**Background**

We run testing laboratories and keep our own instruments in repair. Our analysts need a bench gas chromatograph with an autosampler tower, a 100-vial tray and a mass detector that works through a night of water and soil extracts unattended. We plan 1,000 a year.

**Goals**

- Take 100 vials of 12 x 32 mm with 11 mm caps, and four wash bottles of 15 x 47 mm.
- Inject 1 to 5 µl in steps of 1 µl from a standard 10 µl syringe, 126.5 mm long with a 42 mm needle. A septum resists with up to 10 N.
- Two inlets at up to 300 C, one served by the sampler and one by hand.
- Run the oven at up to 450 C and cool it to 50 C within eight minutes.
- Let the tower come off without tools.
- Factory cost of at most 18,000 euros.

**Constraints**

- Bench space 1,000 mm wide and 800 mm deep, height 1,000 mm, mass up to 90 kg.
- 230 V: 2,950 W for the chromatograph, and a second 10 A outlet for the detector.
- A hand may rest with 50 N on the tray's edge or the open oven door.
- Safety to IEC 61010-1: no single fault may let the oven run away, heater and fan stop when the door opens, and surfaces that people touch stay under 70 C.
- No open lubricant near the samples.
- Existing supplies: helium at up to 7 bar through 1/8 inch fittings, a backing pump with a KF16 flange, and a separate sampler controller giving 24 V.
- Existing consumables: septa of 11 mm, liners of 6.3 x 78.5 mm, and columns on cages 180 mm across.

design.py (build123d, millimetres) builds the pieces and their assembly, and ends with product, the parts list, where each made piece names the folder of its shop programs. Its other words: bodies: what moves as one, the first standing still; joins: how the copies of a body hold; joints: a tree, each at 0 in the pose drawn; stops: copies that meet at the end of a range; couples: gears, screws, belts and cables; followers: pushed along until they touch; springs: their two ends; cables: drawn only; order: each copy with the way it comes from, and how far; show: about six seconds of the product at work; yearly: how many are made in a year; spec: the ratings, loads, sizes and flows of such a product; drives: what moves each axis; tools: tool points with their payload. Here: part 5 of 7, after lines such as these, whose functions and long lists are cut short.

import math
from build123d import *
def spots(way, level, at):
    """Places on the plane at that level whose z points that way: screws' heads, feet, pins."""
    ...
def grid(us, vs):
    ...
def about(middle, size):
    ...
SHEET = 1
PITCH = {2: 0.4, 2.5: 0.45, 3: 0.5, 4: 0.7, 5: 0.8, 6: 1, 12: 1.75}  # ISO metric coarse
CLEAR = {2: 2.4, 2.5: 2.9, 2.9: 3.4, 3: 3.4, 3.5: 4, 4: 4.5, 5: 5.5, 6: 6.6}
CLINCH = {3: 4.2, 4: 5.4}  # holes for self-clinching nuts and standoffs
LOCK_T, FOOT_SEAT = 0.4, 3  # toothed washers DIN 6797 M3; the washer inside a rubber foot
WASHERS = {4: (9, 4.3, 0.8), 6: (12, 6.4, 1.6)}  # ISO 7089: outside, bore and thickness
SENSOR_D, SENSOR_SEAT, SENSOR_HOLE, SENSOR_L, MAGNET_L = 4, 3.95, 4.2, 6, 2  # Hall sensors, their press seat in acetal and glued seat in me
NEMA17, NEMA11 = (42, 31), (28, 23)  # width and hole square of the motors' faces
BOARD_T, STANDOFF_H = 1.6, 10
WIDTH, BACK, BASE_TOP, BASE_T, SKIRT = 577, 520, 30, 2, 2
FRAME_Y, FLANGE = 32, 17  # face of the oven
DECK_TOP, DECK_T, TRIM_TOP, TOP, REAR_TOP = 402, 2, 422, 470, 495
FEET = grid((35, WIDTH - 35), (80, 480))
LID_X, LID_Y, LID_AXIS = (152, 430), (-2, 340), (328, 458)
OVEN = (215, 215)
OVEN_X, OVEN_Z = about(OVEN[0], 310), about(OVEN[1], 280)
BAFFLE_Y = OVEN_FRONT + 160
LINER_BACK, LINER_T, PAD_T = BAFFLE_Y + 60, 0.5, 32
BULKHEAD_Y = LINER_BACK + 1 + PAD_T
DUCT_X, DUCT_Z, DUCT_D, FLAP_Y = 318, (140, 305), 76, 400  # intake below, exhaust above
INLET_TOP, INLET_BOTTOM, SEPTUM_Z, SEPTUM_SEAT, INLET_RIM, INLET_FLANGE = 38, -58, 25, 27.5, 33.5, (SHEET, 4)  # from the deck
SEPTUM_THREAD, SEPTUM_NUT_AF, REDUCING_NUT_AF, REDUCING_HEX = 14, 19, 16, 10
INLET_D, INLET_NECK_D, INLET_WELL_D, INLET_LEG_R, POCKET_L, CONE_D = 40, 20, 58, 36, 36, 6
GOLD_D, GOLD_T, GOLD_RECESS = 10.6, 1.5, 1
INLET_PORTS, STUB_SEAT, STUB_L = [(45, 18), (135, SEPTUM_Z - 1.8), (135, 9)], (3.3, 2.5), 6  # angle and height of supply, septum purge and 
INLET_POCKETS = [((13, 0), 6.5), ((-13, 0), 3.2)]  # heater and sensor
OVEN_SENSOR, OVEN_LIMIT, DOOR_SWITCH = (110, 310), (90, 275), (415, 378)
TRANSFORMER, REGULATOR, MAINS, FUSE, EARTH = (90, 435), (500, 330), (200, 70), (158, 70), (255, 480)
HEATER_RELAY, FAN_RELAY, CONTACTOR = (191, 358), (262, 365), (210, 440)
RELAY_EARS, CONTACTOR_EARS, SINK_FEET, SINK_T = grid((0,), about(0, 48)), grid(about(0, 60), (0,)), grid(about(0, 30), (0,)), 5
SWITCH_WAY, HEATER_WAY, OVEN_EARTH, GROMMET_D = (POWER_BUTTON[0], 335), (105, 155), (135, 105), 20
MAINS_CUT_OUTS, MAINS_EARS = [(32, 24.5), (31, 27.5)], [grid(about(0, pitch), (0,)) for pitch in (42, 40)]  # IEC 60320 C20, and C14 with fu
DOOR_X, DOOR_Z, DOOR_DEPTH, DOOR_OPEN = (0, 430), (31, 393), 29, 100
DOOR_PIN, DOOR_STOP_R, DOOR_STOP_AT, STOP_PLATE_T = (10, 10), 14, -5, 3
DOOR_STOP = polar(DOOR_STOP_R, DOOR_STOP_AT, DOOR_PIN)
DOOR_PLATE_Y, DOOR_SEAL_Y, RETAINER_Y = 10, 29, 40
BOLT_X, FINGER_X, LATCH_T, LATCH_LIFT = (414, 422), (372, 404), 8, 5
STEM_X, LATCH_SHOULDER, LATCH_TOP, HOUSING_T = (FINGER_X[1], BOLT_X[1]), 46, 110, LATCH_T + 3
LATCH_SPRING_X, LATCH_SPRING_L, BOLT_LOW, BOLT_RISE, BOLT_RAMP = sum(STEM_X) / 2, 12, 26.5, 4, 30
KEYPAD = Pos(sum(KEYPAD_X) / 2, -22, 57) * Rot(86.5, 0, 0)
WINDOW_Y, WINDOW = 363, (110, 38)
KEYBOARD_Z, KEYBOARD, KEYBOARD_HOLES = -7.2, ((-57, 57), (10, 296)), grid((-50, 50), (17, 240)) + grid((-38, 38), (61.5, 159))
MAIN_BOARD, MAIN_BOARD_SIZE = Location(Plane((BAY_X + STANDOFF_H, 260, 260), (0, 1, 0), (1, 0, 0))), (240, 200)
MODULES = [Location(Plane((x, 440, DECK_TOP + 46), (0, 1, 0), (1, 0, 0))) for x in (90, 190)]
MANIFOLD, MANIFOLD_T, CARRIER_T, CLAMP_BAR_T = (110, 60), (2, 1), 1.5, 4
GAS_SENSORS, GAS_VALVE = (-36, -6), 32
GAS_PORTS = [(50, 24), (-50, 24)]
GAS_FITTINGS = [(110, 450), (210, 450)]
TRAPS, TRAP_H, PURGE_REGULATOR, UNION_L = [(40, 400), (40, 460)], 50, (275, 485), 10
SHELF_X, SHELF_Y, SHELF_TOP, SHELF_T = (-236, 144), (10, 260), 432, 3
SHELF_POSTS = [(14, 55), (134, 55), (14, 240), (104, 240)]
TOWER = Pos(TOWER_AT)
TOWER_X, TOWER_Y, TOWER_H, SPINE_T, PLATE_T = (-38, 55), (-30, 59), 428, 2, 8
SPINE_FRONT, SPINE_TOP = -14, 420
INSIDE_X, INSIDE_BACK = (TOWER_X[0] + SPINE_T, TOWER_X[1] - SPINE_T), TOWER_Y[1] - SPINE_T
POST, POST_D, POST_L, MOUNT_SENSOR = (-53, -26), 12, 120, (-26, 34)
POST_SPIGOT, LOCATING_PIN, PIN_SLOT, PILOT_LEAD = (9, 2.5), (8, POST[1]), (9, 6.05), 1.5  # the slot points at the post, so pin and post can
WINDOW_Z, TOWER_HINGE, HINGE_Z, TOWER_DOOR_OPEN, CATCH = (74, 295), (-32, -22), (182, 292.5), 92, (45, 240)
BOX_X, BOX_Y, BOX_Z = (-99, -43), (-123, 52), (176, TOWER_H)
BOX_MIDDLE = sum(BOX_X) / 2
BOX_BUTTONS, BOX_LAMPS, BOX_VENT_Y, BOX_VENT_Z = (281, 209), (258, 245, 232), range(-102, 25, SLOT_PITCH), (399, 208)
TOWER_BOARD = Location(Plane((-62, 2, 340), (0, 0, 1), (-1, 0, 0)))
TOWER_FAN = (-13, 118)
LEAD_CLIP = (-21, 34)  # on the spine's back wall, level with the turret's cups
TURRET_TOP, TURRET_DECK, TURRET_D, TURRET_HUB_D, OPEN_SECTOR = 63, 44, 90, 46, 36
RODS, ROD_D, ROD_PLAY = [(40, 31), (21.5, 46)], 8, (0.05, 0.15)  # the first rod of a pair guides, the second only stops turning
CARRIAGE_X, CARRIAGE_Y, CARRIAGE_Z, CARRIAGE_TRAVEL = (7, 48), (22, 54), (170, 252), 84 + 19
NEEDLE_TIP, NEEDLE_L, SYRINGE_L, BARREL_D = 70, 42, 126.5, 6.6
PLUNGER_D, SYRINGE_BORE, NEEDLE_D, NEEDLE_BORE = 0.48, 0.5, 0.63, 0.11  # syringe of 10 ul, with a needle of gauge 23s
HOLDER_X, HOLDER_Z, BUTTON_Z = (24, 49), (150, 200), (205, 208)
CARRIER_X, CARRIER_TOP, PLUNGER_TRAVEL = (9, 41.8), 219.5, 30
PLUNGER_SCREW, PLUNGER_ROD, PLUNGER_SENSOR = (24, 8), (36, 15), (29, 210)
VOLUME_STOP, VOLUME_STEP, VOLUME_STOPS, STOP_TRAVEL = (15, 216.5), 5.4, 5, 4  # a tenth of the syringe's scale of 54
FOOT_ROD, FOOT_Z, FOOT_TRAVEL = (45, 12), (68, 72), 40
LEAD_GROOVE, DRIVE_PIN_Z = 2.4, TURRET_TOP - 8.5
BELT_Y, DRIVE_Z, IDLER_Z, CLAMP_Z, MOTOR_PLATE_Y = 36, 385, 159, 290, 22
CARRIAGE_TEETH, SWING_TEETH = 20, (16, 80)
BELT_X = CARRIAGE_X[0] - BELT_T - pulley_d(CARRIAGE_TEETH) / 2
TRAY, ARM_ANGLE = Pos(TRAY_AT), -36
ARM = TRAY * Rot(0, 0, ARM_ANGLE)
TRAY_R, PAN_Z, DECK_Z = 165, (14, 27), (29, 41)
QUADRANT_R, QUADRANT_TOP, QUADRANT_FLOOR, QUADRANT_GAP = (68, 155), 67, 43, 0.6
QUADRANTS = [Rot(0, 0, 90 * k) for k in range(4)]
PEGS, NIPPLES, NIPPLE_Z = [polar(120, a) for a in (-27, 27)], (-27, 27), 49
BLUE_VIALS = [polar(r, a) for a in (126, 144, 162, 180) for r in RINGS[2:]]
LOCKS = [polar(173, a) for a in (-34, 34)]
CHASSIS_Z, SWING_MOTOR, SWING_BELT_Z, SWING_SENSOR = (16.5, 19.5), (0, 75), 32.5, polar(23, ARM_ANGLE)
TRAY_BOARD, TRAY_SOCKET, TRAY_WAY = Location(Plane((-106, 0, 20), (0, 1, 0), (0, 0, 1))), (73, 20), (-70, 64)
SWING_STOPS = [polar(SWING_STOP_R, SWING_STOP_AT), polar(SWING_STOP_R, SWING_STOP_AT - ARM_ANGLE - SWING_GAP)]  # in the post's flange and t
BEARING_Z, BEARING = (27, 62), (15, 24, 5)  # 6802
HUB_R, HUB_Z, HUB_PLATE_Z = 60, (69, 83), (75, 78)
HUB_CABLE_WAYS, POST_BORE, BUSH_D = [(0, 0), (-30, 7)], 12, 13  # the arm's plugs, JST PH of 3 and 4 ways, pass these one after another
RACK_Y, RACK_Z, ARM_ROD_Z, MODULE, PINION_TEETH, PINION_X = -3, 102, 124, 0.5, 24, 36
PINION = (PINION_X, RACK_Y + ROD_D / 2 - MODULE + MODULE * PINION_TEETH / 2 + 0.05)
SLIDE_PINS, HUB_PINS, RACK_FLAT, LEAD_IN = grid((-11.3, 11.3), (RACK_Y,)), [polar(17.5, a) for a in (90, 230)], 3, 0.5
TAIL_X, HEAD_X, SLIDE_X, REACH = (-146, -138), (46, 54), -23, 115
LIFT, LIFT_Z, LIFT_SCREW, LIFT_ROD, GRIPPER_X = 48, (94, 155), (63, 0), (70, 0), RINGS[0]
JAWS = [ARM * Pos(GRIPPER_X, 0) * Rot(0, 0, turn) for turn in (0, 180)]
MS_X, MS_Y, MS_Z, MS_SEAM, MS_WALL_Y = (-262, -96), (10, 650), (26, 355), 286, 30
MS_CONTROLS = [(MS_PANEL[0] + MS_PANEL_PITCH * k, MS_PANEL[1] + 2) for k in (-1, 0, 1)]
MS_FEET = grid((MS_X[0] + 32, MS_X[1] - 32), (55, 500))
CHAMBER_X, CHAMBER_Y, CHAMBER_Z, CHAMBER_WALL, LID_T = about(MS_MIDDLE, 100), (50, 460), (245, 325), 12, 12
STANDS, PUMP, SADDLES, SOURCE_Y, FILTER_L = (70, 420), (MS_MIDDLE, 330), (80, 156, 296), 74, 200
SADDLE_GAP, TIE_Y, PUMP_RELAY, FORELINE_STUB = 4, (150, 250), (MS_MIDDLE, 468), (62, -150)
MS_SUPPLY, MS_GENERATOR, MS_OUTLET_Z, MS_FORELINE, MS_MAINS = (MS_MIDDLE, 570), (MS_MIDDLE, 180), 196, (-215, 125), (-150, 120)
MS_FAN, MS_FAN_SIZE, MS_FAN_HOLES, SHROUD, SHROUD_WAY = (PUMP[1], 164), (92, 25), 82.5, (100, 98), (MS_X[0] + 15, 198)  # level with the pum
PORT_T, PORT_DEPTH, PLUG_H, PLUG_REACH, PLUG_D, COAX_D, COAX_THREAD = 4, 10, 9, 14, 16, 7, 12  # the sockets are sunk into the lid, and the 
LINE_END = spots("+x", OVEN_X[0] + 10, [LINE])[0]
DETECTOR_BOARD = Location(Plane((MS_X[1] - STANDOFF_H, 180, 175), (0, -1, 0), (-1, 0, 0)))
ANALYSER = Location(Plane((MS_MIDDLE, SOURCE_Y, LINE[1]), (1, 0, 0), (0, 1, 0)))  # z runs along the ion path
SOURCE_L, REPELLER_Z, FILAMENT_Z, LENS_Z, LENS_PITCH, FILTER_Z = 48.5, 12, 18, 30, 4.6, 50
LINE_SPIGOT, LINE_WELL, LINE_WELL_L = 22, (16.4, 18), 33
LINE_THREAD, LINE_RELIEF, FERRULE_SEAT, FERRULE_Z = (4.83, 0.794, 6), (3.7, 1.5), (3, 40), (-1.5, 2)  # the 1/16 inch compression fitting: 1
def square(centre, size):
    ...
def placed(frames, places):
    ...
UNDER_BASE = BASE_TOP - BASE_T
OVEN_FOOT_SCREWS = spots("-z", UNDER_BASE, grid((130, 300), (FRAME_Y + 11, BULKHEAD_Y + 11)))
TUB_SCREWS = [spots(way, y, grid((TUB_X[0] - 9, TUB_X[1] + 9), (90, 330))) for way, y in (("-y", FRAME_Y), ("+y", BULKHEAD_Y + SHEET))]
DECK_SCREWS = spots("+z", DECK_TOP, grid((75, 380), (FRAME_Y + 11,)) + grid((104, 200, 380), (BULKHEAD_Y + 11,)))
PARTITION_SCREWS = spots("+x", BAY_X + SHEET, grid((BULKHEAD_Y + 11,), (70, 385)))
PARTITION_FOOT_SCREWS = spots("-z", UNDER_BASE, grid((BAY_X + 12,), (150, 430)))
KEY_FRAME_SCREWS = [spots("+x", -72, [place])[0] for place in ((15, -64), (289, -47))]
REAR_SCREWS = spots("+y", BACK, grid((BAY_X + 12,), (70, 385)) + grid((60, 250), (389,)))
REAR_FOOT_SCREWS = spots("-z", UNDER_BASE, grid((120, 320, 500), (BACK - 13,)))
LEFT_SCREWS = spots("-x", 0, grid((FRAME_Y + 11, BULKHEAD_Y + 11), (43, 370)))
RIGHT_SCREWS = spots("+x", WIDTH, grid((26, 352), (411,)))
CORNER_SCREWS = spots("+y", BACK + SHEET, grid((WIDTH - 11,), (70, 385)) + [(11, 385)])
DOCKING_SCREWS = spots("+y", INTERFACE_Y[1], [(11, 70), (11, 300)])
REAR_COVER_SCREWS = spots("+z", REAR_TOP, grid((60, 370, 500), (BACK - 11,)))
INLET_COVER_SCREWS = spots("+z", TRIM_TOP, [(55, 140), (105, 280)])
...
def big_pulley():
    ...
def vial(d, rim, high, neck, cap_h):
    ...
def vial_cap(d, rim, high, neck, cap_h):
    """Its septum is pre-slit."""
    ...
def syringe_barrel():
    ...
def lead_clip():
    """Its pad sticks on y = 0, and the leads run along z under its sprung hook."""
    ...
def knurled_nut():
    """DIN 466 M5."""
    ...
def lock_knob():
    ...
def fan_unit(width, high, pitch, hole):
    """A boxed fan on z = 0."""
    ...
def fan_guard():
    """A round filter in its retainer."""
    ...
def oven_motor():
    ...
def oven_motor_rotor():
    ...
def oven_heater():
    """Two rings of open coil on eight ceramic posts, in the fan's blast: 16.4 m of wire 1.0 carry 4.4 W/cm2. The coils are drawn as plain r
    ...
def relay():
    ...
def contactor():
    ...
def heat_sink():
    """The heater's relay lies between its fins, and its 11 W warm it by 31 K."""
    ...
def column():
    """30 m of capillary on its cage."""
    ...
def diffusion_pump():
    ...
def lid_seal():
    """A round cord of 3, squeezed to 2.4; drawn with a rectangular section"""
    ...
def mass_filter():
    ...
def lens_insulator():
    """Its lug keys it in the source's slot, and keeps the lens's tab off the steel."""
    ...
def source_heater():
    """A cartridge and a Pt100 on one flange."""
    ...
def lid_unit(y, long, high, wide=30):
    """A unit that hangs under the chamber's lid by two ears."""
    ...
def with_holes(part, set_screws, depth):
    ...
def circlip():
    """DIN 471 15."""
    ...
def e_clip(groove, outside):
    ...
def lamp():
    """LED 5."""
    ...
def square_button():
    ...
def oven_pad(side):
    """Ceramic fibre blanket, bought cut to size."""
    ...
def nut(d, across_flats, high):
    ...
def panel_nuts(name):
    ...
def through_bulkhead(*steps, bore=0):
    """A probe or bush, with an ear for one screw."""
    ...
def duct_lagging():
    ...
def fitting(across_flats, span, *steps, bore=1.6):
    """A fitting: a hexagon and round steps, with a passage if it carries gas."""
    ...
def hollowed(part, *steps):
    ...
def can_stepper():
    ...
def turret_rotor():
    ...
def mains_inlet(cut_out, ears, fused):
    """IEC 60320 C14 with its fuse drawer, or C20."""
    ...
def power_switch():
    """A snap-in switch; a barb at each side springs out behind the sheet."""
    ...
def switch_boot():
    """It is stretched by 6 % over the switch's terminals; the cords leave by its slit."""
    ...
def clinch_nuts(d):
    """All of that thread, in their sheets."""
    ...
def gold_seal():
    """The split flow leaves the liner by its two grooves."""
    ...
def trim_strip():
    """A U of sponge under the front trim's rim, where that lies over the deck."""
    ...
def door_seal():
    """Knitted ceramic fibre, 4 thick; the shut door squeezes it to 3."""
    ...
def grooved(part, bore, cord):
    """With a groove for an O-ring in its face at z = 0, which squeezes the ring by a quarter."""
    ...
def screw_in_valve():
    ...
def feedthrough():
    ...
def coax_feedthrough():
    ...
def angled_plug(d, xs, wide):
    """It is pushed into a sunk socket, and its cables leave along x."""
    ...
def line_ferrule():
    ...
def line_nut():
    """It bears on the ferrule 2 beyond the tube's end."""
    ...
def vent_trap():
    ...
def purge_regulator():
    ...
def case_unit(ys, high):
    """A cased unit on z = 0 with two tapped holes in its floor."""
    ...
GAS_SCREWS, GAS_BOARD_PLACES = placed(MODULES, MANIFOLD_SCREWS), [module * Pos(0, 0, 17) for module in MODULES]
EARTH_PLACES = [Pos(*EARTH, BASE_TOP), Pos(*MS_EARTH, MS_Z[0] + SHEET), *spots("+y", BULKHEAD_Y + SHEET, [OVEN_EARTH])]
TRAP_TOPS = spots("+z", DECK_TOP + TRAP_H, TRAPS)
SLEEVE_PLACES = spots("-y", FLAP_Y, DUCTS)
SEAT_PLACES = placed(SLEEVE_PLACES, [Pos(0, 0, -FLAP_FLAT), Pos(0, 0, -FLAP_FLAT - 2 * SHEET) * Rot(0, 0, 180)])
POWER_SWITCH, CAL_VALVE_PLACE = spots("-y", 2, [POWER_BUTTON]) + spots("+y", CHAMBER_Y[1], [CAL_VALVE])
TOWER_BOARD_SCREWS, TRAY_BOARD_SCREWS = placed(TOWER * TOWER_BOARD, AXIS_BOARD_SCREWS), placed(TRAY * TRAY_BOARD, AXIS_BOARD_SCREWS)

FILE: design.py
SCREWS = {
    "TAPPING 3.5x9.5": OVEN_FOOT_SCREWS + sum(TUB_SCREWS, []) + DECK_SCREWS + PARTITION_SCREWS + PARTITION_FOOT_SCREWS + placed(KEYPAD, KEY_FRAME_SCREWS) + REAR_SCREWS + REAR_FOOT_SCREWS
    + LEFT_SCREWS + RIGHT_SCREWS + CORNER_SCREWS + DOCKING_SCREWS + REAR_COVER_SCREWS + LID_BRACKET_SCREWS + PROBE_SCREWS + PURGE_SCREWS + FLAP_BEARING_SCREWS + TRANSFORMER_SCREWS
    + RELAY_SCREWS + placed(MODULES, MODULE_SCREWS) + TRAP_SCREWS + MS_REAR_SCREWS + MS_SIDE_SCREWS + STAND_FOOT_SCREWS + MS_COVER_SCREWS + INTERFACE_SCREWS + sum(MAINS_SCREWS, [])
    + FOOT_SCREWS + MS_FOOT_SCREWS + CORD_COVER_SCREWS + TIE_WALL_SCREWS,
    "TAPPING 3.5x16": LATCH_SCREWS,
    "TAPPING 3.5x25": INLET_COVER_SCREWS,
    "TAPPING 2.9x9.5": TRIM_SCREWS + BAY_COVER_SCREWS + placed(KEYPAD, BEZEL_SCREWS + DISPLAY_SCREWS) + FASCIA_SCREWS + placed(TRAY, TRAY_DECK_SCREWS) + placed(TOWER, BOX_COVER_SCREWS)
    + MS_FRONT_SCREWS + TOWER_BOARD_SCREWS + TRAY_BOARD_SCREWS,
    "TAPPING 2.9x6.5": placed(INLET_PLACES, INLET_PLATE_SCREWS),
    "ISO7045 M3x6": MAIN_BOARD_SCREWS + placed(KEYPAD, KEYBOARD_SCREWS) + MS_BOARD_SCREWS + placed(MODULES, GAS_BOARD_SCREWS) + placed(FAN, FAN_SCREWS) + HEATER_SCREWS + FLAP_SCREWS + FLAP_MOTOR_SCREWS
    + BAFFLE_SCREWS + placed(TRAY, SWING_MOTOR_SCREWS) + placed(TOWER, CARRIAGE_MOTOR_SCREWS + STRIPPER_SCREW + STRIKE_SCREW) + placed(ANALYSER, SOURCE_HEATER_SCREW) + PUMP_RELAY_SCREWS
    + HEATER_RELAY_SCREWS + SINK_SCREWS + NUT_GUARD_SCREWS,
    "ISO7045 M3x8": placed(TOWER, sum(SPINE_SCREWS, []) + SYRINGE_SCREW + PLUNGER_BRACKET_SCREWS + BELT_CLAMP_SCREWS) + placed(TRAY, HUB_POST_SCREWS) + MS_UNIT_SCREWS + REGULATOR_SCREWS,
    "ISO7045 M3x10": placed(ARM, SLIDE_SCREWS + sum(ARM_COVER_SCREWS, [])) + placed(TOWER, HINGE_BLOCK_SCREWS) + placed(FEEDTHROUGH_PLACES, FEEDTHROUGH_SCREWS),
    "ISO7045 M3x12": placed(TOWER, BOX_SCREWS),
    "ISO7045 M3x14": GAS_SCREWS + placed(ARM, HUB_SCREWS) + placed(TOWER, HOOD_SCREWS),
    "ISO7045 M3x18": placed(TOWER, TOWER_FAN_SCREWS),
    "ISO7045 M3x35": RETAINER_SCREWS,
    "ISO4762 M3x12": placed(INLET_PLACES, INLET_SCREWS) + placed(TOWER, MOTOR_BRACKET_SCREWS) + LID_UNIT_SCREWS,
    "ISO4762 M3x16": placed(SADDLE_PLACES, SADDLE_SCREWS),
    "ISO4762 M3x35": placed(TOWER, HOLDER_SCREWS),
    "ISO4762 M2x5": placed(ARM, LIFT_MOTOR_SCREWS) + placed(JAWS, JAW_SCREWS),
    "ISO4762 M2.5x6": placed(ARM, REACH_MOTOR_SCREWS) + placed(TOWER, PLUNGER_MOTOR_SCREWS),
    "ISO4762 M2.5x8": placed(TOWER, TURRET_MOTOR_SCREWS),
    "ISO4762 M4x8": HINGE_SCREWS + FAN_MOTOR_SCREWS + FAN_MOUNT_SCREWS,
    "ISO4762 M4x10": STAND_SCREWS + TIE_SCREWS + LINE_SCREWS + placed(TOWER, IDLER_SCREW),
    "ISO4762 M4x12": placed(TRAY, LOCK_SCREWS),
    "ISO4762 M4x16": PUMP_SCREWS,
    "ISO4762 M4x20": CHAMBER_LID_SCREWS,
    "ISO4762 M4x25": placed(TRAY, TRAY_SCREWS),
    "ISO4762 M4x35": SHELF_SCREWS + MS_FAN_SCREWS,
    "ISO4762 M6x16": placed(TOWER, POST_SCREW),
    "ISO4026 M3x3": placed(ARM, PINION_SET_SCREW) + placed(COLLARS, COLLAR_SET_SCREW),
    "ISO4026 M3x4": placed([SWING_PULLEY, CARRIAGE_PULLEY], PULLEY_SET_SCREW) + placed(BIG_PULLEY, BIG_PULLEY_SET_SCREW) + placed(FLAP_DRIVE, COUPLING_SET_SCREWS)
    + placed(LINE_FLANGE, JACKET_SET_SCREW) + placed(ANALYSER, LENS_SET_SCREW),
    "ISO4026 M3x10": placed(TOWER, BUTTON_SET_SCREW) + placed(ANALYSER, FILAMENT_SET_SCREWS) + placed(ARM, RACK_SET_SCREW),
    "ISO4026 M4x6": placed(FAN, FAN_SET_SCREWS) + placed(SADDLE_PLACES[0], SADDLE_SET_SCREW),
}


def screw_name(size):
    return {"TAPPING": "Tapping screw ", "ISO7045": "Pan screw ", "ISO4762": "Cap screw ", "ISO4026": "Set screw "}[size.split()[0]] + size.split()[1]


def fitted(size):
    """All screws of that size, in their places."""
    d, length = map(float, size.split()[1].lstrip("M").split("x"))
    screw = set_screw(d, length) if "4026" in size else cap_screw(d, length) if "4762" in size else pan_screw(d, length, "TAPPING" in size)
    return [place * screw for place in SCREWS[size]]


def washers(d, screws):
    outside, bore, thick = WASHERS[d]
    return each(round_part((outside, 0, thick), bore=bore), lifted(screws, -thick))


def each(piece, places):
    return [place * piece for place in places]


def standoffs(screws):
    return [place * Pos(0, 0, -BOARD_T - STANDOFF_H) for place in screws]


def lifted(places, z):
    return [place * Pos(0, 0, z) for place in places]


if __name__ == "__main__":
    here, shaft = Location(), (5, -5, 21)
    assembly = Compound(children=[
        here * make_base(),  # Base-1
        here * make_latch_pocket(),  # Latch pocket-1
        here * make_hinge_leaf(),  # Hinge leaf-1
        *each(foot(UNDER_BASE), spots("+z", UNDER_BASE, FEET)),  # Foot
        *each(round_part((4, 0, 10)), lifted(EARTH_PLACES[:1], -BASE_T) + lifted(EARTH_PLACES[1:], -SHEET)),  # Earth stud
        *each(round_part((8, 0, 0.5), bore=4.3), lifted(EARTH_PLACES, 0) + lifted(EARTH_PLACES, 0.5)),  # Earth washer
        *each(nut(4, 7, 3.2), lifted(EARTH_PLACES, 1)),  # Earth nut
        here * make_cord_cover(),  # Cord cover-1
        Pos(*SWITCH_WAY, UNDER_BASE) * round_part((GROMMET_D + 2, -1.5, 0), (GROMMET_D, 0, BASE_T), (GROMMET_D + 2, BASE_T, BASE_T + 1.5), bore=GROMMET_D - 5),  # Grommet-1
        POWER_SWITCH * power_switch(),  # Power switch-1
        POWER_SWITCH * switch_boot(),  # Switch boot-1
        Pos(*TRANSFORMER, BASE_TOP) * box_part((-52, 52), (-63, 63), (0, 2), bores=[(placed(Pos(-TRANSFORMER[0], -TRANSFORMER[1], -BASE_TOP), TRANSFORMER_SCREWS), CLEAR[3.5], 2)],
                                               extra=[((-32, 32), (-52, 52), (2, 112)), ((-50, 50), (-34, 34), (22, 92))]),  # Transformer-1
        Pos(*REGULATOR, BASE_TOP) * case_unit((-50, 50), 80),  # Regulator-1
        *each(relay(), [Pos(*HEATER_RELAY, BASE_TOP + SINK_T), Pos(*FAN_RELAY, BASE_TOP), Pos(*PUMP_RELAY, MS_Z[0] + SHEET)]),  # Relay
        Pos(*HEATER_RELAY, BASE_TOP) * heat_sink(),  # Heat sink-1
        Pos(*CONTACTOR, BASE_TOP) * contactor(),  # Contactor-1
        here * make_oven_front(),  # Oven front-1
        here * make_liner(),  # Liner-1
        here * make_intake_box(),  # Intake box-1
        *each(nut(3, 5.5, 2.4), lifted(BAFFLE_SCREWS, -SHEET - LINER_T - 2.4)),  # Weld nut
        here * make_liner_floor(),  # Liner floor-1
        here * make_liner_roof(),  # Liner roof-1
        *each(make_duct(), [Pos(DUCT_X, FLAP_Y, z) for z in DUCT_Z]),  # Duct
        *each(duct_lagging(), [Pos(DUCT_X, FLAP_Y, z) for z in DUCT_Z]),  # Duct lagging
        here * oven_pad("left"),  # Left pad-1
        here * oven_pad("right"),  # Right pad-1
        here * oven_pad("bottom"),  # Bottom pad-1
        here * oven_pad("top"),  # Top pad-1
        here * oven_pad("back"),  # Back pad-1
        here * make_oven_tub(),  # Oven tub-1
        here * make_bulkhead(),  # Bulkhead-1
        here * make_fan_bracket(),  # Fan bracket-1
        FAN_DRIVE * oven_motor(),  # Fan motor-1
        FAN_DRIVE * oven_motor_rotor(),  # Fan rotor-1
        FAN * make_fan_hub(),  # Fan hub-1
        FAN * make_fan_wheel(),  # Fan wheel-1
        *each(round_part((6, 0, LOCK_T), bore=3.2), lifted(placed(FAN, FAN_SCREWS) + FLAP_SCREWS, -LOCK_T)),  # Lock washer
        here * make_baffle(),  # Baffle-1
        spots("-y", BAFFLE_Y + SHEET, [OVEN])[0] * oven_heater(),  # Oven heater-1
        here * make_column_hanger(),  # Column hanger-1
        spots("-y", COLUMN_Y, [OVEN])[0] * column(),  # Column-1
        spots("+y", BULKHEAD_Y, [OVEN_SENSOR])[0] * through_bulkhead((3.8, -60, 0), (12, 0, 8)),  # Oven sensor-1
        spots("+y", BULKHEAD_Y, [OVEN_LIMIT])[0] * through_bulkhead((6, -60, 0), (12, 0, 8), (20, 8, 30)),  # Oven cut-out-1
        spots("+y", BULKHEAD_Y, [HEATER_WAY])[0] * through_bulkhead((12, -42, 8), bore=9),  # Heater bush-1
        *each(round_part((10, -22, 0), (14, 0, 2), (5, 2, FRAME_Y - DOOR_PLATE_Y)), panel_places("Door switch")),  # Door switch
        *panel_nuts("Door switch"),  # Door switch nut
        here * make_flap_shaft(),  # Flap shaft-1
        here * make_flap_bearing(),  # Flap bearing-1
        *each(make_flap(), [Pos(DUCT_X, FLAP_Y, z) for z in DUCT_Z]),  # Flap
        *each(make_flap_sleeve(), SLEEVE_PLACES),  # Flap sleeve
        *each(make_flap_seat(), SEAT_PLACES),  # Flap seat
        FLAP_DRIVE * with_holes(hollowed(round_part((19, 9, 34)), (5, 9, 21.5), (8, 21.5, 34)), COUPLING_SET_SCREWS, 6),  # Flap coupling-1
        *each(stepper_case(NEMA17, STEPPER_L, 3), (FLAP_DRIVE, SWING_DRIVE, CARRIAGE_DRIVE)),  # Stepper
        *each(stepper_rotor(NEMA17, STEPPER_L, shaft, flat=(2, 3.5, 21)), (FLAP_DRIVE, SWING_DRIVE, CARRIAGE_DRIVE)),  # Stepper rotor
        here * make_deck(),  # Deck-1
        *each(round_part((INLET_WELL_D - 1, OVEN_Z[1] + LINER_T + PAD_T - DECK_TOP, 0), bore=INLET_D + 0.4), INLET_PLACES),  # Inlet cup
        *each(make_inlet_plate(), INLET_PLACES),  # Inlet plate
        *each(make_inlet_body(), INLET_PLACES),  # Inlet body
        *each(round_part((3.2, -STUB_SEAT[1], STUB_L), bore=1.6), placed(INLET_PLACES, inlet_ports())),  # Gas stub
        *each(make_inlet_block(), INLET_PLACES),  # Inlet block
        *each(make_septum_nut(), INLET_PLACES),  # Septum nut
        *each(make_reducing_nut(), INLET_PLACES),  # Reducing nut
        *[place * Pos(INLET_POCKETS[0][0]) * round_part((6.45, -POCKET_L, 0)) for place in INLET_PLACES],  # Inlet heater
        *[place * Pos(INLET_POCKETS[1][0]) * round_part((3.15, -POCKET_L, 0)) for place in INLET_PLACES],  # Inlet sensor
        *[place * round_part((6.3, 0, 78.5), bore=4) for place in lifted(INLET_PLACES, INLET_BOTTOM)],  # Inlet liner
        *[place * o_ring(6, 1.5) for place in lifted(INLET_PLACES, 15.75)],  # Liner seal
        *[place * round_part((11, 0, 3), bore=0.7) for place in lifted(INLET_PLACES, SEPTUM_Z)],  # Septum
        *each(gold_seal(), lifted(INLET_PLACES, INLET_BOTTOM)),  # Gold seal
        *[place * fitting(7, (-13, -7), (5, -7, 0), bore=1) for place in lifted(INLET_PLACES, INLET_BOTTOM - GOLD_T)],  # Column nut

        here * make_hinge_plate(),  # Hinge plate-1
        *[Pos(*DOOR_PIN, z) * dowel(5, 12) for z in (UNDER_BASE - 4, DECK_TOP - DECK_T - 12)],  # Door pin
        Pos(*DOOR_STOP, DECK_TOP - DECK_T - 12) * dowel(5, 12),  # Stop pin-1
        *[Pos(*DOOR_PIN, z) * round_part((10, 0, 1), bore=5.3) for z in (BASE_TOP, DOOR_Z[1])],  # Door washer
        here * make_door_skin(),  # Door skin-1
        here * make_door_plate(),  # Door plate-1
        here * make_stop_plate(),  # Stop plate-1
        here * make_door_pad(),  # Door pad-1
        here * door_seal(),  # Door seal-1
        *each(round_part((7, DOOR_PLATE_Y - RETAINER_Y, 0), bore=3.4), lifted(RETAINER_SCREWS, -SHEET)),  # Pad spacer
        here * make_pad_retainer(),  # Pad retainer-1
        here * make_latch(),  # Latch-1
        here * make_latch_housing(),  # Latch housing-1
        Pos(LATCH_SPRING_X, DOOR_PLATE_Y + LATCH_T / 2, LATCH_TOP) * make_latch_spring(),  # Latch spring-1
        here * make_partition(),  # Partition-1
        *each(round_part((CLINCH[3], 0, STANDOFF_H), bore=3), standoffs(MAIN_BOARD_SCREWS + placed(KEYPAD, KEYBOARD_SCREWS) + MS_BOARD_SCREWS)),  # Standoff
        MAIN_BOARD * make_main_board(),  # Main board-1
        KEYPAD * make_key_frame(),  # Key frame-1
        KEYPAD * Pos(0, 0, KEYBOARD_Z) * make_keyboard(),  # Keyboard-1
        KEYPAD * make_key_mat(),  # Key mat-1
        KEYPAD * make_bezel(),  # Bezel-1
        KEYPAD * make_display_window(),  # Display window-1
        KEYPAD * box_part((-69, 69), about(WINDOW_Y, 52), (0, BOARD_T), bores=[(DISPLAY_SCREWS, CLEAR[2.9], 2)], extra=[((-58, 58), about(WINDOW_Y, 44), (BOARD_T, 10))]),  # Display-1
        *each(make_module_carrier(), MODULES),  # Module carrier
        *each(make_channel_plate(), MODULES),  # Channel plate
        *each(make_port_plate(), MODULES),  # Port plate
        *each(fitting(6, (0, UNION_L), (3.2, -MANIFOLD_T[1], 0)), placed(MODULES, spots("+z", sum(MANIFOLD_T), GAS_PORTS))),  # Gas union
        *each(make_clamp_bar(), MODULES),  # Clamp bar
        *[place * box_part((-10, 10), (-16, 14), (0, 14), bores=[(spots("-z", 0, [(0, 0)]) + spots("+z", 14, [(0, -12)]), 3, 7)]) for place in placed(MODULES, spots("+z", sum(MANIFOLD_T), grid(GAS_SENSORS, (0,))))],  # Gas sensor
        *[place * box_part((-15, 15), (-8, 16), (0, 22), r=2, bores=[(spots("-z", 0, [(-10, 0), (10, 0)]), 3, 7)]) for place in placed(MODULES, [Pos(GAS_VALVE, 0, sum(MANIFOLD_T))])],  # Gas valve
        *each(make_pneumatic_board(), GAS_BOARD_PLACES),  # Pneumatic board
        *each(vent_trap(), spots("+z", DECK_TOP, TRAPS)),  # Vent trap
        Pos(*PURGE_REGULATOR, DECK_TOP) * purge_regulator(),  # Purge regulator-1
        *each(screw_in_valve(), TRAP_TOPS),  # Split valve
        *each(o_ring(7, 1.5), lifted([*TRAP_TOPS, CAL_VALVE_PLACE, VENT_VALVE_PLACE, GAUGE_PLACE], 0.56)),  # Valve seal
        here * make_rear_panel(),  # Rear panel-1
        *[place * fitting(11, (0, 5), (8, -12, 14)) for place in spots("+y", BACK, GAS_FITTINGS)],  # Gas fitting
        *[place * nut(8, 13, 4) for place in spots("-y", BACK - SHEET, GAS_FITTINGS)],  # Fitting nut
        MAINS_PLACES[0] * mains_inlet(MAINS_CUT_OUTS[0], MAINS_EARS[0], fused=False),  # Mains inlet-1
        *each(round_part((12.5, -48, -12), (15, -12, 0), (19, 0, 2), (15, 2, 9)), panel_places("Fuse holder")),  # Fuse holder
        *panel_nuts("Fuse holder"),  # Fuse holder nut
        here * make_left_panel(),  # Left panel-1
        here * make_right_panel(),  # Right panel-1
        here * make_inlet_cover(),  # Inlet cover-1
        here * trim_strip(),  # Trim strip-1
        here * make_front_trim(),  # Front trim-1
        here * make_lid_bracket(),  # Lid bracket-1
        here * make_detector_lid(),  # Detector lid-1
        spots("+x", LID_X[0] - 1, [LID_AXIS])[0] * dowel(4, LID_X[1] - LID_X[0] + 2),  # Lid rod-1
        here * make_pneumatics_cover(),  # Pneumatics cover-1
        *each(fitting(8, (0, 7.5), (6, -8, 0), (4, 7.5, 20.5)), panel_places("Vent")),  # Vent
        *panel_nuts("Vent"),  # Vent nut
        here * make_rear_cover(),  # Rear cover-1
        here * make_electronics_cover(),  # Electronics cover-1
        here * make_shelf(),  # Shelf-1
        *each(make_shelf_spacer(), spots("+z", DECK_TOP, SHELF_POSTS)),  # Shelf spacer
        *washers(4, SHELF_SCREWS),  # Shelf washer
        here * make_nut_guard(),  # Nut guard-1
        here * make_fascia(),  # Fascia-1
        *washers(6, placed(TOWER, POST_SCREW)),  # Post washer
        TOWER * Pos(*POST, -PLATE_T) * make_tower_post(),  # Tower post-1
        *each(make_lock_post(), placed(TRAY, spots("+z", 0, LOCKS))),  # Lock post
        *[place * lock_knob() for place in placed(TRAY, spots("+z", DECK_Z[1], LOCKS))],  # Lock knob
        TRAY * make_tray_pan(),  # Tray pan-1
        TRAY * make_tray_deck(),  # Tray deck-1
        TRAY * make_deck_hatch(),  # Deck hatch-1
        TRAY * make_tray_chassis(),  # Tray chassis-1
        *each(make_axis_board(), (TRAY * TRAY_BOARD, TOWER * TOWER_BOARD)),  # Axis board
        *each(hollowed(round_part((16, -14, 0), (20, 0, 2), (15, 2, 10)), (12, 2, 10)), panel_places("Socket")),  # Socket
        *panel_nuts("Socket"),  # Socket nut
        *[TRAY * turn * piece for piece in [make_quadrant()] for turn in QUADRANTS],  # Quadrant
        *[TRAY * turn * piece for piece in [make_quadrant_floor()] for turn in QUADRANTS],  # Quadrant floor
        *[TRAY * turn * Rot(0, 0, angle) * spots("+x", QUADRANT_R[1], [(0, NIPPLE_Z)])[0] * round_part((3.95, -2.5, 0), (6, 0, 1.5), (4.4, 1.5, 7), bore=2.5) for turn in QUADRANTS for angle in NIPPLES],  # Nipple
        *each(vial(*VIAL), VIAL_PLACES),  # Vial
        *each(vial_cap(*VIAL), VIAL_PLACES[:len(BLUE_VIALS)]),  # Blue cap
        *each(vial_cap(*VIAL), VIAL_PLACES[len(BLUE_VIALS):]),  # Crimp cap
        TRAY * make_hub_post(),  # Hub post-1
        TRAY * Pos(0, 0, CHASSIS_Z[0]) * round_part((15, -1, 0), (POST_BORE - 0.1, 0, 54), bore=11.1),  # Cable sleeve-1
        *[TRAY * Pos(0, 0, z) * round_part((17.9, 0, BEARING[2]), bore=BEARING[0]) for z in BEARING_Z],  # Inner ring
        *[TRAY * Pos(0, 0, z) * round_part((BEARING[1], 0, BEARING[2]), bore=18.4) for z in BEARING_Z],  # Outer ring
        TRAY * Pos(0, 0, BEARING_Z[1] + BEARING[2]) * circlip(),  # Circlip-1
        ARM * make_hub_sleeve(),  # Hub sleeve-1
        BIG_PULLEY * big_pulley(),  # Hub pulley-1
        SWING_PULLEY * pulley(SWING_TEETH[0], 5.02, 14, -11.5),  # Swing pulley-1
        SWING_PULLEY * Rot(0, 0, -90) * belt(SWING_TEETH, SWING_MOTOR[1]),  # Swing belt-1
        ARM * make_hub_plate(),  # Hub plate-1
        *each(dowel(3, 10), [TRAY * Pos(*SWING_STOPS[0], CHASSIS_Z[0] + 0.5), BIG_PULLEY * Pos(*SWING_STOPS[1], -8)]),  # Swing stop
        *each(dowel(3, 10), placed(ARM, spots("+z", HUB_PLATE_Z[0], SLIDE_PINS) + spots("-z", HUB_PLATE_Z[1] + 1, HUB_PINS))),  # Hub pin
        *each(round_part((BUSH_D, HUB_PLATE_Z[0] - HUB_PLATE_Z[1], 0), (BUSH_D + 1, 0, 1), bore=11.5), placed(ARM, spots("+z", HUB_PLATE_Z[1], HUB_CABLE_WAYS))),  # Cable bush
        ARM * make_hub_cover(),  # Hub cover-1
        ARM * make_slide_block(),  # Slide block-1
        REACH_DRIVE * stepper_case(NEMA11, SMALL_STEPPER_L, 2.5),  # Reach motor-1
        REACH_DRIVE * stepper_rotor(NEMA11, SMALL_STEPPER_L, (5, -5, 31), flat=(2, 12, 31)),  # Reach rotor-1
        ARM * Pos(PINION) * make_pinion(),  # Pinion-1
        ARM * Pos(0, RACK_Y, RACK_Z) * make_rack(),  # Rack-1
        ARM * spots("+x", TAIL_X[0], [(RACK_Y, ARM_ROD_Z)])[0] * dowel(ROD_D, HEAD_X[1] - TAIL_X[0]),  # Arm rod-1
        ARM * make_tail_block(),  # Tail block-1
        ARM * make_head_block(),  # Head block-1
        LIFT_DRIVE * can_stepper(),  # Lift motor-1
        LIFT_DRIVE * round_part((10, -13.95, -2.05), (3.5, -3, LIFT_Z[1] - LIFT_Z[0] + 3)),  # Lift screw-1
        ARM * Pos(LIFT_SCREW) * round_part((6.5, LIFT_Z[0] + LIFT, LIFT_Z[1]), bore=3.55),  # Lift nut-1
        ARM * Pos(*LIFT_ROD, LIFT_Z[0] - 3.5) * dowel(3, 68),  # Lift rod-1
        ARM * make_gripper_carrier(),  # Gripper carrier-1
        *each(make_jaw(), JAWS),  # Jaw
        ARM * make_right_arm_cover(),  # Right arm cover-1
        ARM * make_left_arm_cover(),  # Left arm cover-1
        *[place * round_part((SENSOR_D, 0, SENSOR_L)) for place in HALL_SENSORS],  # Hall sensor
        *[place * round_part((SENSOR_D, 0, MAGNET_L)) for place in SENSOR_MAGNETS],  # Sensor magnet
        TOWER * make_tower_base(),  # Tower base-1
        TOWER * Pos(*LOCATING_PIN, -PLATE_T - SHELF_T) * dowel(6, 10),  # Locating pin-1
        TURRET_DRIVE * stepper_case(NEMA11, TURRET_MOTOR_L, 2.5, rear=True),  # Turret motor-1
        TURRET_DRIVE * turret_rotor(),  # Turret rotor-1
        TOWER * spots("+y", -9, [(0, DRIVE_PIN_Z)])[0] * spring_pin(2, 18),  # Drive pin-1
        TOWER * make_turret(),  # Turret-1
        TOWER * Pos(0, 0, TURRET_TOP) * knurled_nut(),  # Turret nut-1
        *each(vial(*BOTTLE), BOTTLE_PLACES),  # Wash bottle
        *each(vial_cap(*BOTTLE), BOTTLE_PLACES),  # Bottle cap
        *[place * dowel(ROD_D, SPINE_TOP + PLATE_T) for place in placed(TOWER, spots("+z", -PLATE_T, RODS))],  # Tower rod
        *each(with_holes(round_part((14, 0, 8), bore=ROD_D), COLLAR_SET_SCREW, 7), COLLARS),  # Stop collar
        TOWER * make_tower_top(),  # Tower top-1
        TOWER * make_spine(),  # Spine-1
        TOWER * Pos(LEAD_CLIP[0], INSIDE_BACK, LEAD_CLIP[1]) * lead_clip(),  # Lead clip-1
        TOWER * make_stripper_arm(),  # Stripper arm-1
        TOWER * make_carriage_block(),  # Carriage block-1
        TOWER * Pos(RODS[1]) * make_balance_spring(),  # Balance spring-1
        TOWER * make_syringe_holder(),  # Syringe holder-1
        TOWER * make_syringe_latch(),  # Syringe latch-1
        SYRINGE * syringe_barrel(),  # Syringe barrel-1
        SYRINGE * round_part((PLUNGER_D, NEEDLE_TIP + NEEDLE_L + 10, BUTTON_Z[0]), (8, *BUTTON_Z)),  # Syringe plunger-1
        TOWER * make_plunger_carrier(),  # Plunger carrier-1
        TOWER * Pos(*PLUNGER_ROD, HOLDER_Z[1] - 14) * dowel(4, 65),  # Plunger rod-1
        TOWER * make_plunger_bracket(),  # Plunger bracket-1
        PLUNGER_DRIVE * stepper_case(NEMA11, SMALL_STEPPER_L, 2.5),  # Plunger motor-1
        PLUNGER_DRIVE * stepper_rotor(NEMA11, SMALL_STEPPER_L, (5, -5, CARRIAGE_Z[1] + 1 - HOLDER_Z[1])),  # Plunger screw-1
        TOWER * Pos(PLUNGER_SCREW) * round_part((8, HOLDER_Z[1], CARRIER_TOP), bore=5.05),  # Plunger nut-1
        SOLENOID * hollowed(round_part((11, -17, 0)), (6, -15, -4), (2.6, -4, 0)),  # Solenoid-1
        SOLENOID * round_part((5.9, -15, -4 - STOP_TRAVEL), (2.5, -9, 0.5)),  # Solenoid pin-1
        TOWER * make_needle_foot(),  # Needle foot-1
        TOWER * Pos(FOOT_ROD) * make_foot_rod(),  # Foot rod-1
        TOWER * Pos(*FOOT_ROD, FOOT_Z[1]) * make_foot_spring(),  # Foot spring-1
        TOWER * Pos(*FOOT_ROD, HOLDER_Z[1]) * Rot(0, 0, 180) * e_clip(2.3, 6),  # Foot clip-1
        TOWER * make_belt_clamp(),  # Belt clamp-1
        TOWER * make_motor_bracket(),  # Motor bracket-1
        CARRIAGE_PULLEY * pulley(CARRIAGE_TEETH, 5.02, 14, -11.5),  # Carriage pulley-1
        IDLER * pulley(CARRIAGE_TEETH, 5.02, 0, 1),  # Idler-1
        TOWER * spots("-y", INSIDE_BACK, [(BELT_X, IDLER_Z)])[0] * make_idler_stud(),  # Idler stud-1
        IDLER * Pos(0, 0, -5.3) * e_clip(3.2, 7),  # Idler clip-1
        CARRIAGE_PULLEY * Rot(0, 0, 90) * belt((CARRIAGE_TEETH, CARRIAGE_TEETH), DRIVE_Z - IDLER_Z),  # Carriage belt-1
        TOWER * spots("-y", INSIDE_BACK, [TOWER_FAN])[0] * fan_unit(40, 10, 32, CLEAR[3]),  # Tower fan-1
        TOWER * spots("-y", INSIDE_BACK - 10, [TOWER_FAN])[0] * fan_guard(),  # Fan guard-1
        *each(nut(3, 5.5, 2.4), lifted(placed(TOWER, TOWER_FAN_SCREWS), -SPINE_T - 10 - 1.5 - 2.4)),  # Tower fan nut
        TOWER * make_hinge_block(),  # Hinge block-1
        *[TOWER * Pos(*TOWER_HINGE, z) * dowel(3, 12) for z in (HINGE_Z[0] - 2.2, HINGE_Z[1] - 9.8)],  # Window pin
        TOWER * make_tower_window(),  # Tower window-1
        TOWER * spots("-y", SPINE_FRONT - 2, [CATCH])[0] * round_part((6, 0, 3)),  # Catch magnet-1
        TOWER * make_strike(),  # Strike-1
        TOWER * make_tower_hood(),  # Tower hood-1
        TOWER * make_side_box(),  # Side box-1
        TOWER * make_box_cover(),  # Box cover-1
        *each(square_button(), panel_places("Tower button")),  # Tower button
        *panel_nuts("Tower button"),  # Tower button nut
        *[place * lamp() for place in placed(TOWER, spots("-y", BOX_Y[0] + 6.5, grid((BOX_MIDDLE,), BOX_LAMPS))) + spots("-y", MS_Y[0] + 6, MS_CONTROLS[:2])],  # Lamp
        here * make_plinth(),  # Plinth-1
        *each(foot(MS_Z[0] - SHEET), spots("+z", MS_Z[0] - SHEET, MS_FEET)),  # Detector foot
        here * make_detector_chassis(),  # Detector chassis-1
        here * make_detector_side(),  # Detector side-1
        here * make_detector_rear(),  # Detector rear-1
        here * make_detector_front(),  # Detector front-1
        here * make_status_panel(),  # Status panel-1
        *each(round_part((5, -12, 0), (7, 0, 2)), panel_places("Detector button")),  # Detector button
        *panel_nuts("Detector button"),  # Detector button nut
        here * make_detector_cover(),  # Detector cover-1
        here * make_interface_cover(),  # Interface cover-1
        Pos(*MS_SUPPLY, MS_Z[0] + SHEET) * case_unit((-50, 50), 80),  # Detector supply-1
        Pos(*MS_GENERATOR, MS_Z[0] + SHEET) * case_unit((-60, 60), 120),  # Filter generator-1
        DETECTOR_BOARD * make_detector_board(),  # Detector board-1
        here * make_pump_shroud(),  # Pump shroud-1
        spots("-x", MS_X[0] + 2 * SHEET + MS_FAN_SIZE[1], [MS_FAN])[0] * fan_unit(*MS_FAN_SIZE, MS_FAN_HOLES, CLEAR[4]),  # Detector fan-1
        *each(nut(4, 7, 3.2), lifted(MS_FAN_SCREWS, -2 * SHEET - MS_FAN_SIZE[1] - 3.2)),  # Detector fan nut
        MAINS_PLACES[1] * mains_inlet(MAINS_CUT_OUTS[1], MAINS_EARS[1], fused=True),  # Detector inlet-1
        *each(round_part((20, -20, 0), (26, 0, 2), (20, 2, 14), (30, 14, 17), bore=16), panel_places("Foreline flange")),  # Foreline flange
        *panel_nuts("Foreline flange"),  # Foreline flange nut
        *[Pos(0, y - STANDS[0]) * piece for piece in [make_chamber_stand()] for y in STANDS],  # Chamber stand
        here * make_chamber(),  # Chamber-1
        here * make_chamber_tie(),  # Chamber tie-1
        PUMP_PLACE * diffusion_pump(),  # Pump-1
        TOO_HOT * fitting(14, (0, 3), (4, -6, 0), (16, 3, 14), bore=0),  # Too hot switch-1
        TOO_COLD * fitting(14, (0, 3), (4, -6, 0), (16, 3, 14), bore=0),  # Too cold switch-1
        Pos(*PUMP, CHAMBER_Z[0] - 0.9) * o_ring(68, 3),  # Pump seal-1
        CAL_VALVE_PLACE * screw_in_valve(),  # Calibration valve-1
        GAUGE_PLACE * screw_in_valve(),  # Foreline gauge-1
        VENT_VALVE_PLACE * grooved(fitting(14, (0, 4), (5, -8, 0), (12, 4, 11)), 7, 1.5),  # Vent valve-1
        here * lid_seal(),  # Lid seal-1
        here * make_chamber_lid(),  # Chamber lid-1
        *each(feedthrough(), FEEDTHROUGH_PLACES),  # Feedthrough
        *each(o_ring(22, 2), lifted(FEEDTHROUGH_PLACES, 0.75)),  # Feedthrough seal
        *each(angled_plug(PLUG_D, (-PLUG_REACH, PLUG_REACH), 18), FEEDTHROUGH_PLACES),  # Feedthrough plug
        *each(coax_feedthrough(), COAX_PLACES),  # Coax feedthrough
        *each(o_ring(13, 1.5), lifted(COAX_PLACES, 0.56)),  # Coax seal
        *each(angled_plug(COAX_D, (-5, PLUG_REACH), 10), COAX_PLACES[:3]),  # Coax plug
        COAX_PLACES[3] * angled_plug(COAX_D, (-PLUG_REACH, PLUG_REACH), 40),  # Electrometer-1
        *each(make_saddle(), SADDLE_PLACES),  # Saddle
        *each(round_part((6, -6 - SADDLE_GAP, -6), bore=3.2), placed(SADDLE_PLACES, SADDLE_SCREWS)),  # Saddle spacer
        *each(set_screw(4, 9), lifted(placed(SADDLE_PLACES[1:], SADDLE_SET_SCREW), 3)),  # Spring plunger
        ANALYSER * make_ion_source(),  # Ion source-1
        ANALYSER * source_heater(),  # Source heater-1
        ANALYSER * make_repeller(),  # Repeller-1
        ANALYSER * round_part((7.95, 0, REPELLER_Z - 0.5), (11, -2, 0), bore=3.05),  # Repeller bush-1
        ANALYSER * round_part((12, REPELLER_Z, REPELLER_Z + 0.5), bore=3.05),  # Repeller washer-1
        ANALYSER * Pos(0, 0, -4.4) * nut(3, 5.5, 2.4),  # Repeller nut-1
        *[ANALYSER * spots(way, side * 15, [(0, FILAMENT_Z)])[0] * round_part((7.95, -7, 0), (10, 0, 2.5)) for way, side in (("-y", -1), ("+y", 1))],  # Filament
        *each(lens_insulator(), [ANALYSER * Pos(0, 0, LENS_Z + LENS_PITCH * k) for k in range(4)]),  # Lens insulator
        *[ANALYSER * Pos(0, 0, LENS_Z + LENS_PITCH * (k + 1) - 1) * piece for piece in [make_lens()] for k in range(3)],  # Lens
        ANALYSER * Pos(0, 0, FILTER_Z) * mass_filter(),  # Mass filter-1
        ANALYSER * round_part((34, SADDLES[1] + 6.2 - SOURCE_Y, SADDLES[2] - 6.2 - SOURCE_Y), bore=30.05),  # Filter heater-1
        here * lid_unit(MULTIPLIER_Y, 40, 42),  # Multiplier-1
        here * lid_unit(MAGNET_Y, 10, 10),  # Source magnet-1
        LINE_FLANGE * make_line_flange(),  # Line flange-1
        LINE_FLANGE * Pos(0, 0, -5) * o_ring(19.5, 1.5),  # Line seal-1
        LINE_END * make_line_tube(),  # Line tube-1
        LINE_END * line_ferrule(),  # Line ferrule-1

        LINE_END * Pos(0, 0, FERRULE_Z[1] - 7) * line_nut(),  # Line nut-1
        LINE_FLANGE * with_holes(round_part((12, 2 - LINE_WELL_L, 11), (24, 11, OVEN_X[0] - 2 - CHAMBER_X[1]), bore=6), JACKET_SET_SCREW, 7),  # Line heater-1
        *clinch_nuts(3),  # Clinch nut M3
        *clinch_nuts(4),  # Clinch nut M4
        *fitted("TAPPING 3.5x9.5"),  # Tapping screw 3.5x9.5
        *fitted("TAPPING 3.5x16"),  # Tapping screw 3.5x16
        *fitted("TAPPING 3.5x25"),  # Tapping screw 3.5x25
        *fitted("TAPPING 2.9x9.5"),  # Tapping screw 2.9x9.5
        *fitted("TAPPING 2.9x6.5"),  # Tapping screw 2.9x6.5
        *fitted("ISO7045 M3x6"),  # Pan screw M3x6
        *fitted("ISO7045 M3x8"),  # Pan screw M3x8
        *fitted("ISO7045 M3x10"),  # Pan screw M3x10
        *fitted("ISO7045 M3x12"),  # Pan screw M3x12
        *fitted("ISO7045 M3x14"),  # Pan screw M3x14
        *fitted("ISO7045 M3x18"),  # Pan screw M3x18
        *fitted("ISO7045 M3x35"),  # Pan screw M3x35
        *fitted("ISO4762 M3x12"),  # Cap screw M3x12
        *fitted("ISO4762 M3x16"),  # Cap screw M3x16
        *fitted("ISO4762 M3x35"),  # Cap screw M3x35
        *fitted("ISO4762 M2x5"),  # Cap screw M2x5
        *fitted("ISO4762 M2.5x6"),  # Cap screw M2.5x6
        *fitted("ISO4762 M2.5x8"),  # Cap screw M2.5x8
        *fitted("ISO4762 M4x8"),  # Cap screw M4x8
        *fitted("ISO4762 M4x10"),  # Cap screw M4x10
        *fitted("ISO4762 M4x12"),  # Cap screw M4x12
        *fitted("ISO4762 M4x16"),  # Cap screw M4x16
        *fitted("ISO4762 M4x20"),  # Cap screw M4x20
        *fitted("ISO4762 M4x25"),  # Cap screw M4x25
        *fitted("ISO4762 M4x35"),  # Cap screw M4x35
        *fitted("ISO4762 M6x16"),  # Cap screw M6x16
        *fitted("ISO4026 M3x3"),  # Set screw M3x3
        *fitted("ISO4026 M3x4"),  # Set screw M3x4
        *fitted("ISO4026 M3x10"),  # Set screw M3x10
        *fitted("ISO4026 M4x6"),  # Set screw M4x6
    ])


# ---------------------------------------------------------------- the product
def xyz(place, *offset):
    return [round(v, 3) + 0 for v in (place * Pos(*offset or (0, 0, 0))).position]


def heading(place, way=(0, 0, 1)):
    return [round(b - a, 5) + 0 for a, b in zip(place.position, (place * Pos(way)).position)]


def copies(name, *numbers):
    """copies("Duct", 1, 2), or with one range."""
    return [f"{name}-{k}" for number in numbers for k in (number if isinstance(number, range) else [number])]


def named(text):
    """Copies from a list of names; a name without a number is the first copy."""
    return [name if name[-1].isdigit() or name[0] == "@" else name + "-1" for name in text.split(", ")]


SCREW_NAMES = {tuple(xyz(place)): f"{screw_name(size)}-{k + 1}" for size, places in SCREWS.items() for k, place in enumerate(places)}


def screws(places):
    return [SCREW_NAMES[tuple(xyz(place))] for place in places]


def threads(places, d, depth, male=False, pitch=None):
    return [{"male": male, "d": d, "pitch": pitch or PITCH[d], "from": xyz(place), "to": xyz(place, 0, 0, -depth)} for place in places]


def on_axis(z):
    return [Pos(0, 0, z)]


def bought(name, finish, grams=None, **more):
    return {"bought": name, "finish": finish, **({"grams": grams} if grams else {}), **more}


BEIGE, GREY, TEAL, BLACK = "#d3cdc4", "#aaa69a", "#7d9899", "black plastic"
MADE = {
    ("steel DC01", BEIGE + " paint"): "Left panel, Right panel, Rear panel, Door skin, Door plate, Shelf, Detector chassis, Detector side, Detector rear, Interface cover",
    ("steel DC01", GREY + " paint"): "Base, Latch pocket, Plinth",
    ("galvanised steel DX51D", "zinc steel"): "Cord cover, Oven tub, Bulkhead, Deck, Partition, Fan bracket, Lid bracket, Key frame, Module carrier, Chamber stand, Chamber tie, Pump shroud, Strike, Plunger bracket, Belt clamp, Motor bracket",
    ("mild steel S235", "zinc steel"): "Clamp bar",
    ("mild steel S235", BEIGE + " paint"): "Stop plate",
    ("mild steel S235", GREY + " paint"): "Hinge leaf",
    ("alloy steel 42CrMo4", "zinc steel"): "Hinge plate",
    ("stainless steel 304", "stainless steel"): "Oven front, Liner, Liner floor, Liner roof, Intake box, Duct, Fan wheel, Baffle, Column hanger, Flap, Flap sleeve, Flap seat, Inlet plate, Pad retainer, Stripper arm, Syringe latch, Latch spring, Foot spring, Balance spring",
    ("stainless steel 303", "stainless steel"): "Fan hub, Flap shaft, Septum nut, Reducing nut, Tower post, Rack, Idler stud, Foot rod",
    ("stainless steel 316", "stainless steel"): "Inlet body, Channel plate, Port plate, Ion source, Repeller, Lens, Line flange, Line tube",
    ("stainless spring steel 301", "blackened steel"): "Jaw",
    ("aluminium 6061-T6", "aluminium"): "Inlet block, Latch housing, Shelf spacer, Lock post, Tray chassis, Hub post, Hub sleeve, Hub plate, Tail block, Head block, Tower base, Tower top, Hinge block, Needle foot, Chamber, Chamber lid, Saddle",
    ("aluminium 5052-H32", BEIGE + " paint"): "Spine, Box cover, Nut guard",
    ("brass C360", "brass"): "Pinion",
    ("phenolic laminate", "brown plastic"): "Flap bearing",
    ("acetal (POM)", BLACK): "Latch, Slide block, Gripper carrier",
    ("acetal (POM)", "white plastic"): "Carriage block, Syringe holder, Plunger carrier",
    ("PC-ABS V0", BEIGE + " plastic"): "Detector lid, Pneumatics cover, Rear cover, Electronics cover, Bezel, Fascia, Tray pan, Tray deck, Hub cover, Right arm cover, Left arm cover, Tower hood, Side box, Detector front, Detector cover",
    ("PC V0", TEAL + " plastic"): "Inlet cover, Front trim",
    ("ABS", GREY + " plastic"): "Quadrant, Quadrant floor, Deck hatch, Status panel",
    ("PP", "#b9b6ae plastic"): "Turret",
    ("PC", "clear"): "Tower window",
    ("acrylic", "#0d2420 plastic"): "Display window",
    ("silicone", "#c6bd9c plastic"): "Key mat",
    ("FR4", "green plastic"): "Main board, Keyboard, Pneumatic board, Axis board, Detector board",
}
pieces = {name: {"folder": name.lower().replace(" ", "_"), "material": material, "finish": finish} for (material, finish), names in MADE.items() for name in names.split(", ")}
pieces["Jaw"]["flexible"] = True
pieces["Inlet body"]["threads"] = threads(on_axis(INLET_RIM), SEPTUM_THREAD, INLET_RIM - SEPTUM_SEAT - 1.5, pitch=1) + threads(on_axis(INLET_BOTTOM + 9), 12, 8.6, True, 1)
pieces["Septum nut"]["threads"] = threads(on_axis(INLET_RIM - 1.6), SEPTUM_THREAD, INLET_RIM - 1.6 - SEPTUM_SEAT, True, 1)
pieces["Reducing nut"]["threads"] = threads(on_axis(INLET_BOTTOM + 8), 12, 7.5 - GOLD_RECESS, pitch=1)
pieces["Line tube"]["threads"] = threads(on_axis(0), LINE_THREAD[0], LINE_THREAD[2], True, LINE_THREAD[1])
STEPPER, SMALL_STEPPER = "stepper motor NEMA 17 x 40, 1.2 A, 0.4 N m", "stepper motor NEMA 11 x 32, 0.67 A, 0.06 N m"
PLUNGER_UNIT, LIFT_UNIT = "stepper motor NEMA 11 x 32, 0.67 A, with lead screw Tr5x2 and knurled nut", "can stepper 20 mm, 0.3 A, with lead screw 3.5 x 1 and knurled nut"
TURRET_UNIT, FAN_UNIT = "stepper motor NEMA 11 x 47, 0.67 A, 0.1 N m, with encoder of 2000 counts", "induction motor 230 V 40 W 1400 rpm with thermal cut-out"
SYRINGE_UNIT, SOLENOID_UNIT, PAD = "autosampler syringe 10 ul, needle 42", "tubular solenoid 24 V 2 W with return spring", "ceramic fibre blanket, cut to size"
SMALL_FACE, UNIT_FLOOR = threads(spots("+z", 0, square((0, 0), NEMA11[1])), 2.5, 5), threads(spots("-z", 0, [(0, -40), (0, 40)]), 3, 8)
# Machine screws are stainless A2; tapping screws are case-hardened and zinc plated, and none is in the oven.
# Set screws, the fan rail's screws and those in the sampler's moving parts go in with medium thread locker; those in the oven, on the heated line and in the vacuum go in dry.
pieces.update({screw_name(size): {"bought": size, **({} if "TAPPING" in size else {"material": "stainless steel 304"})} for size in SCREWS})
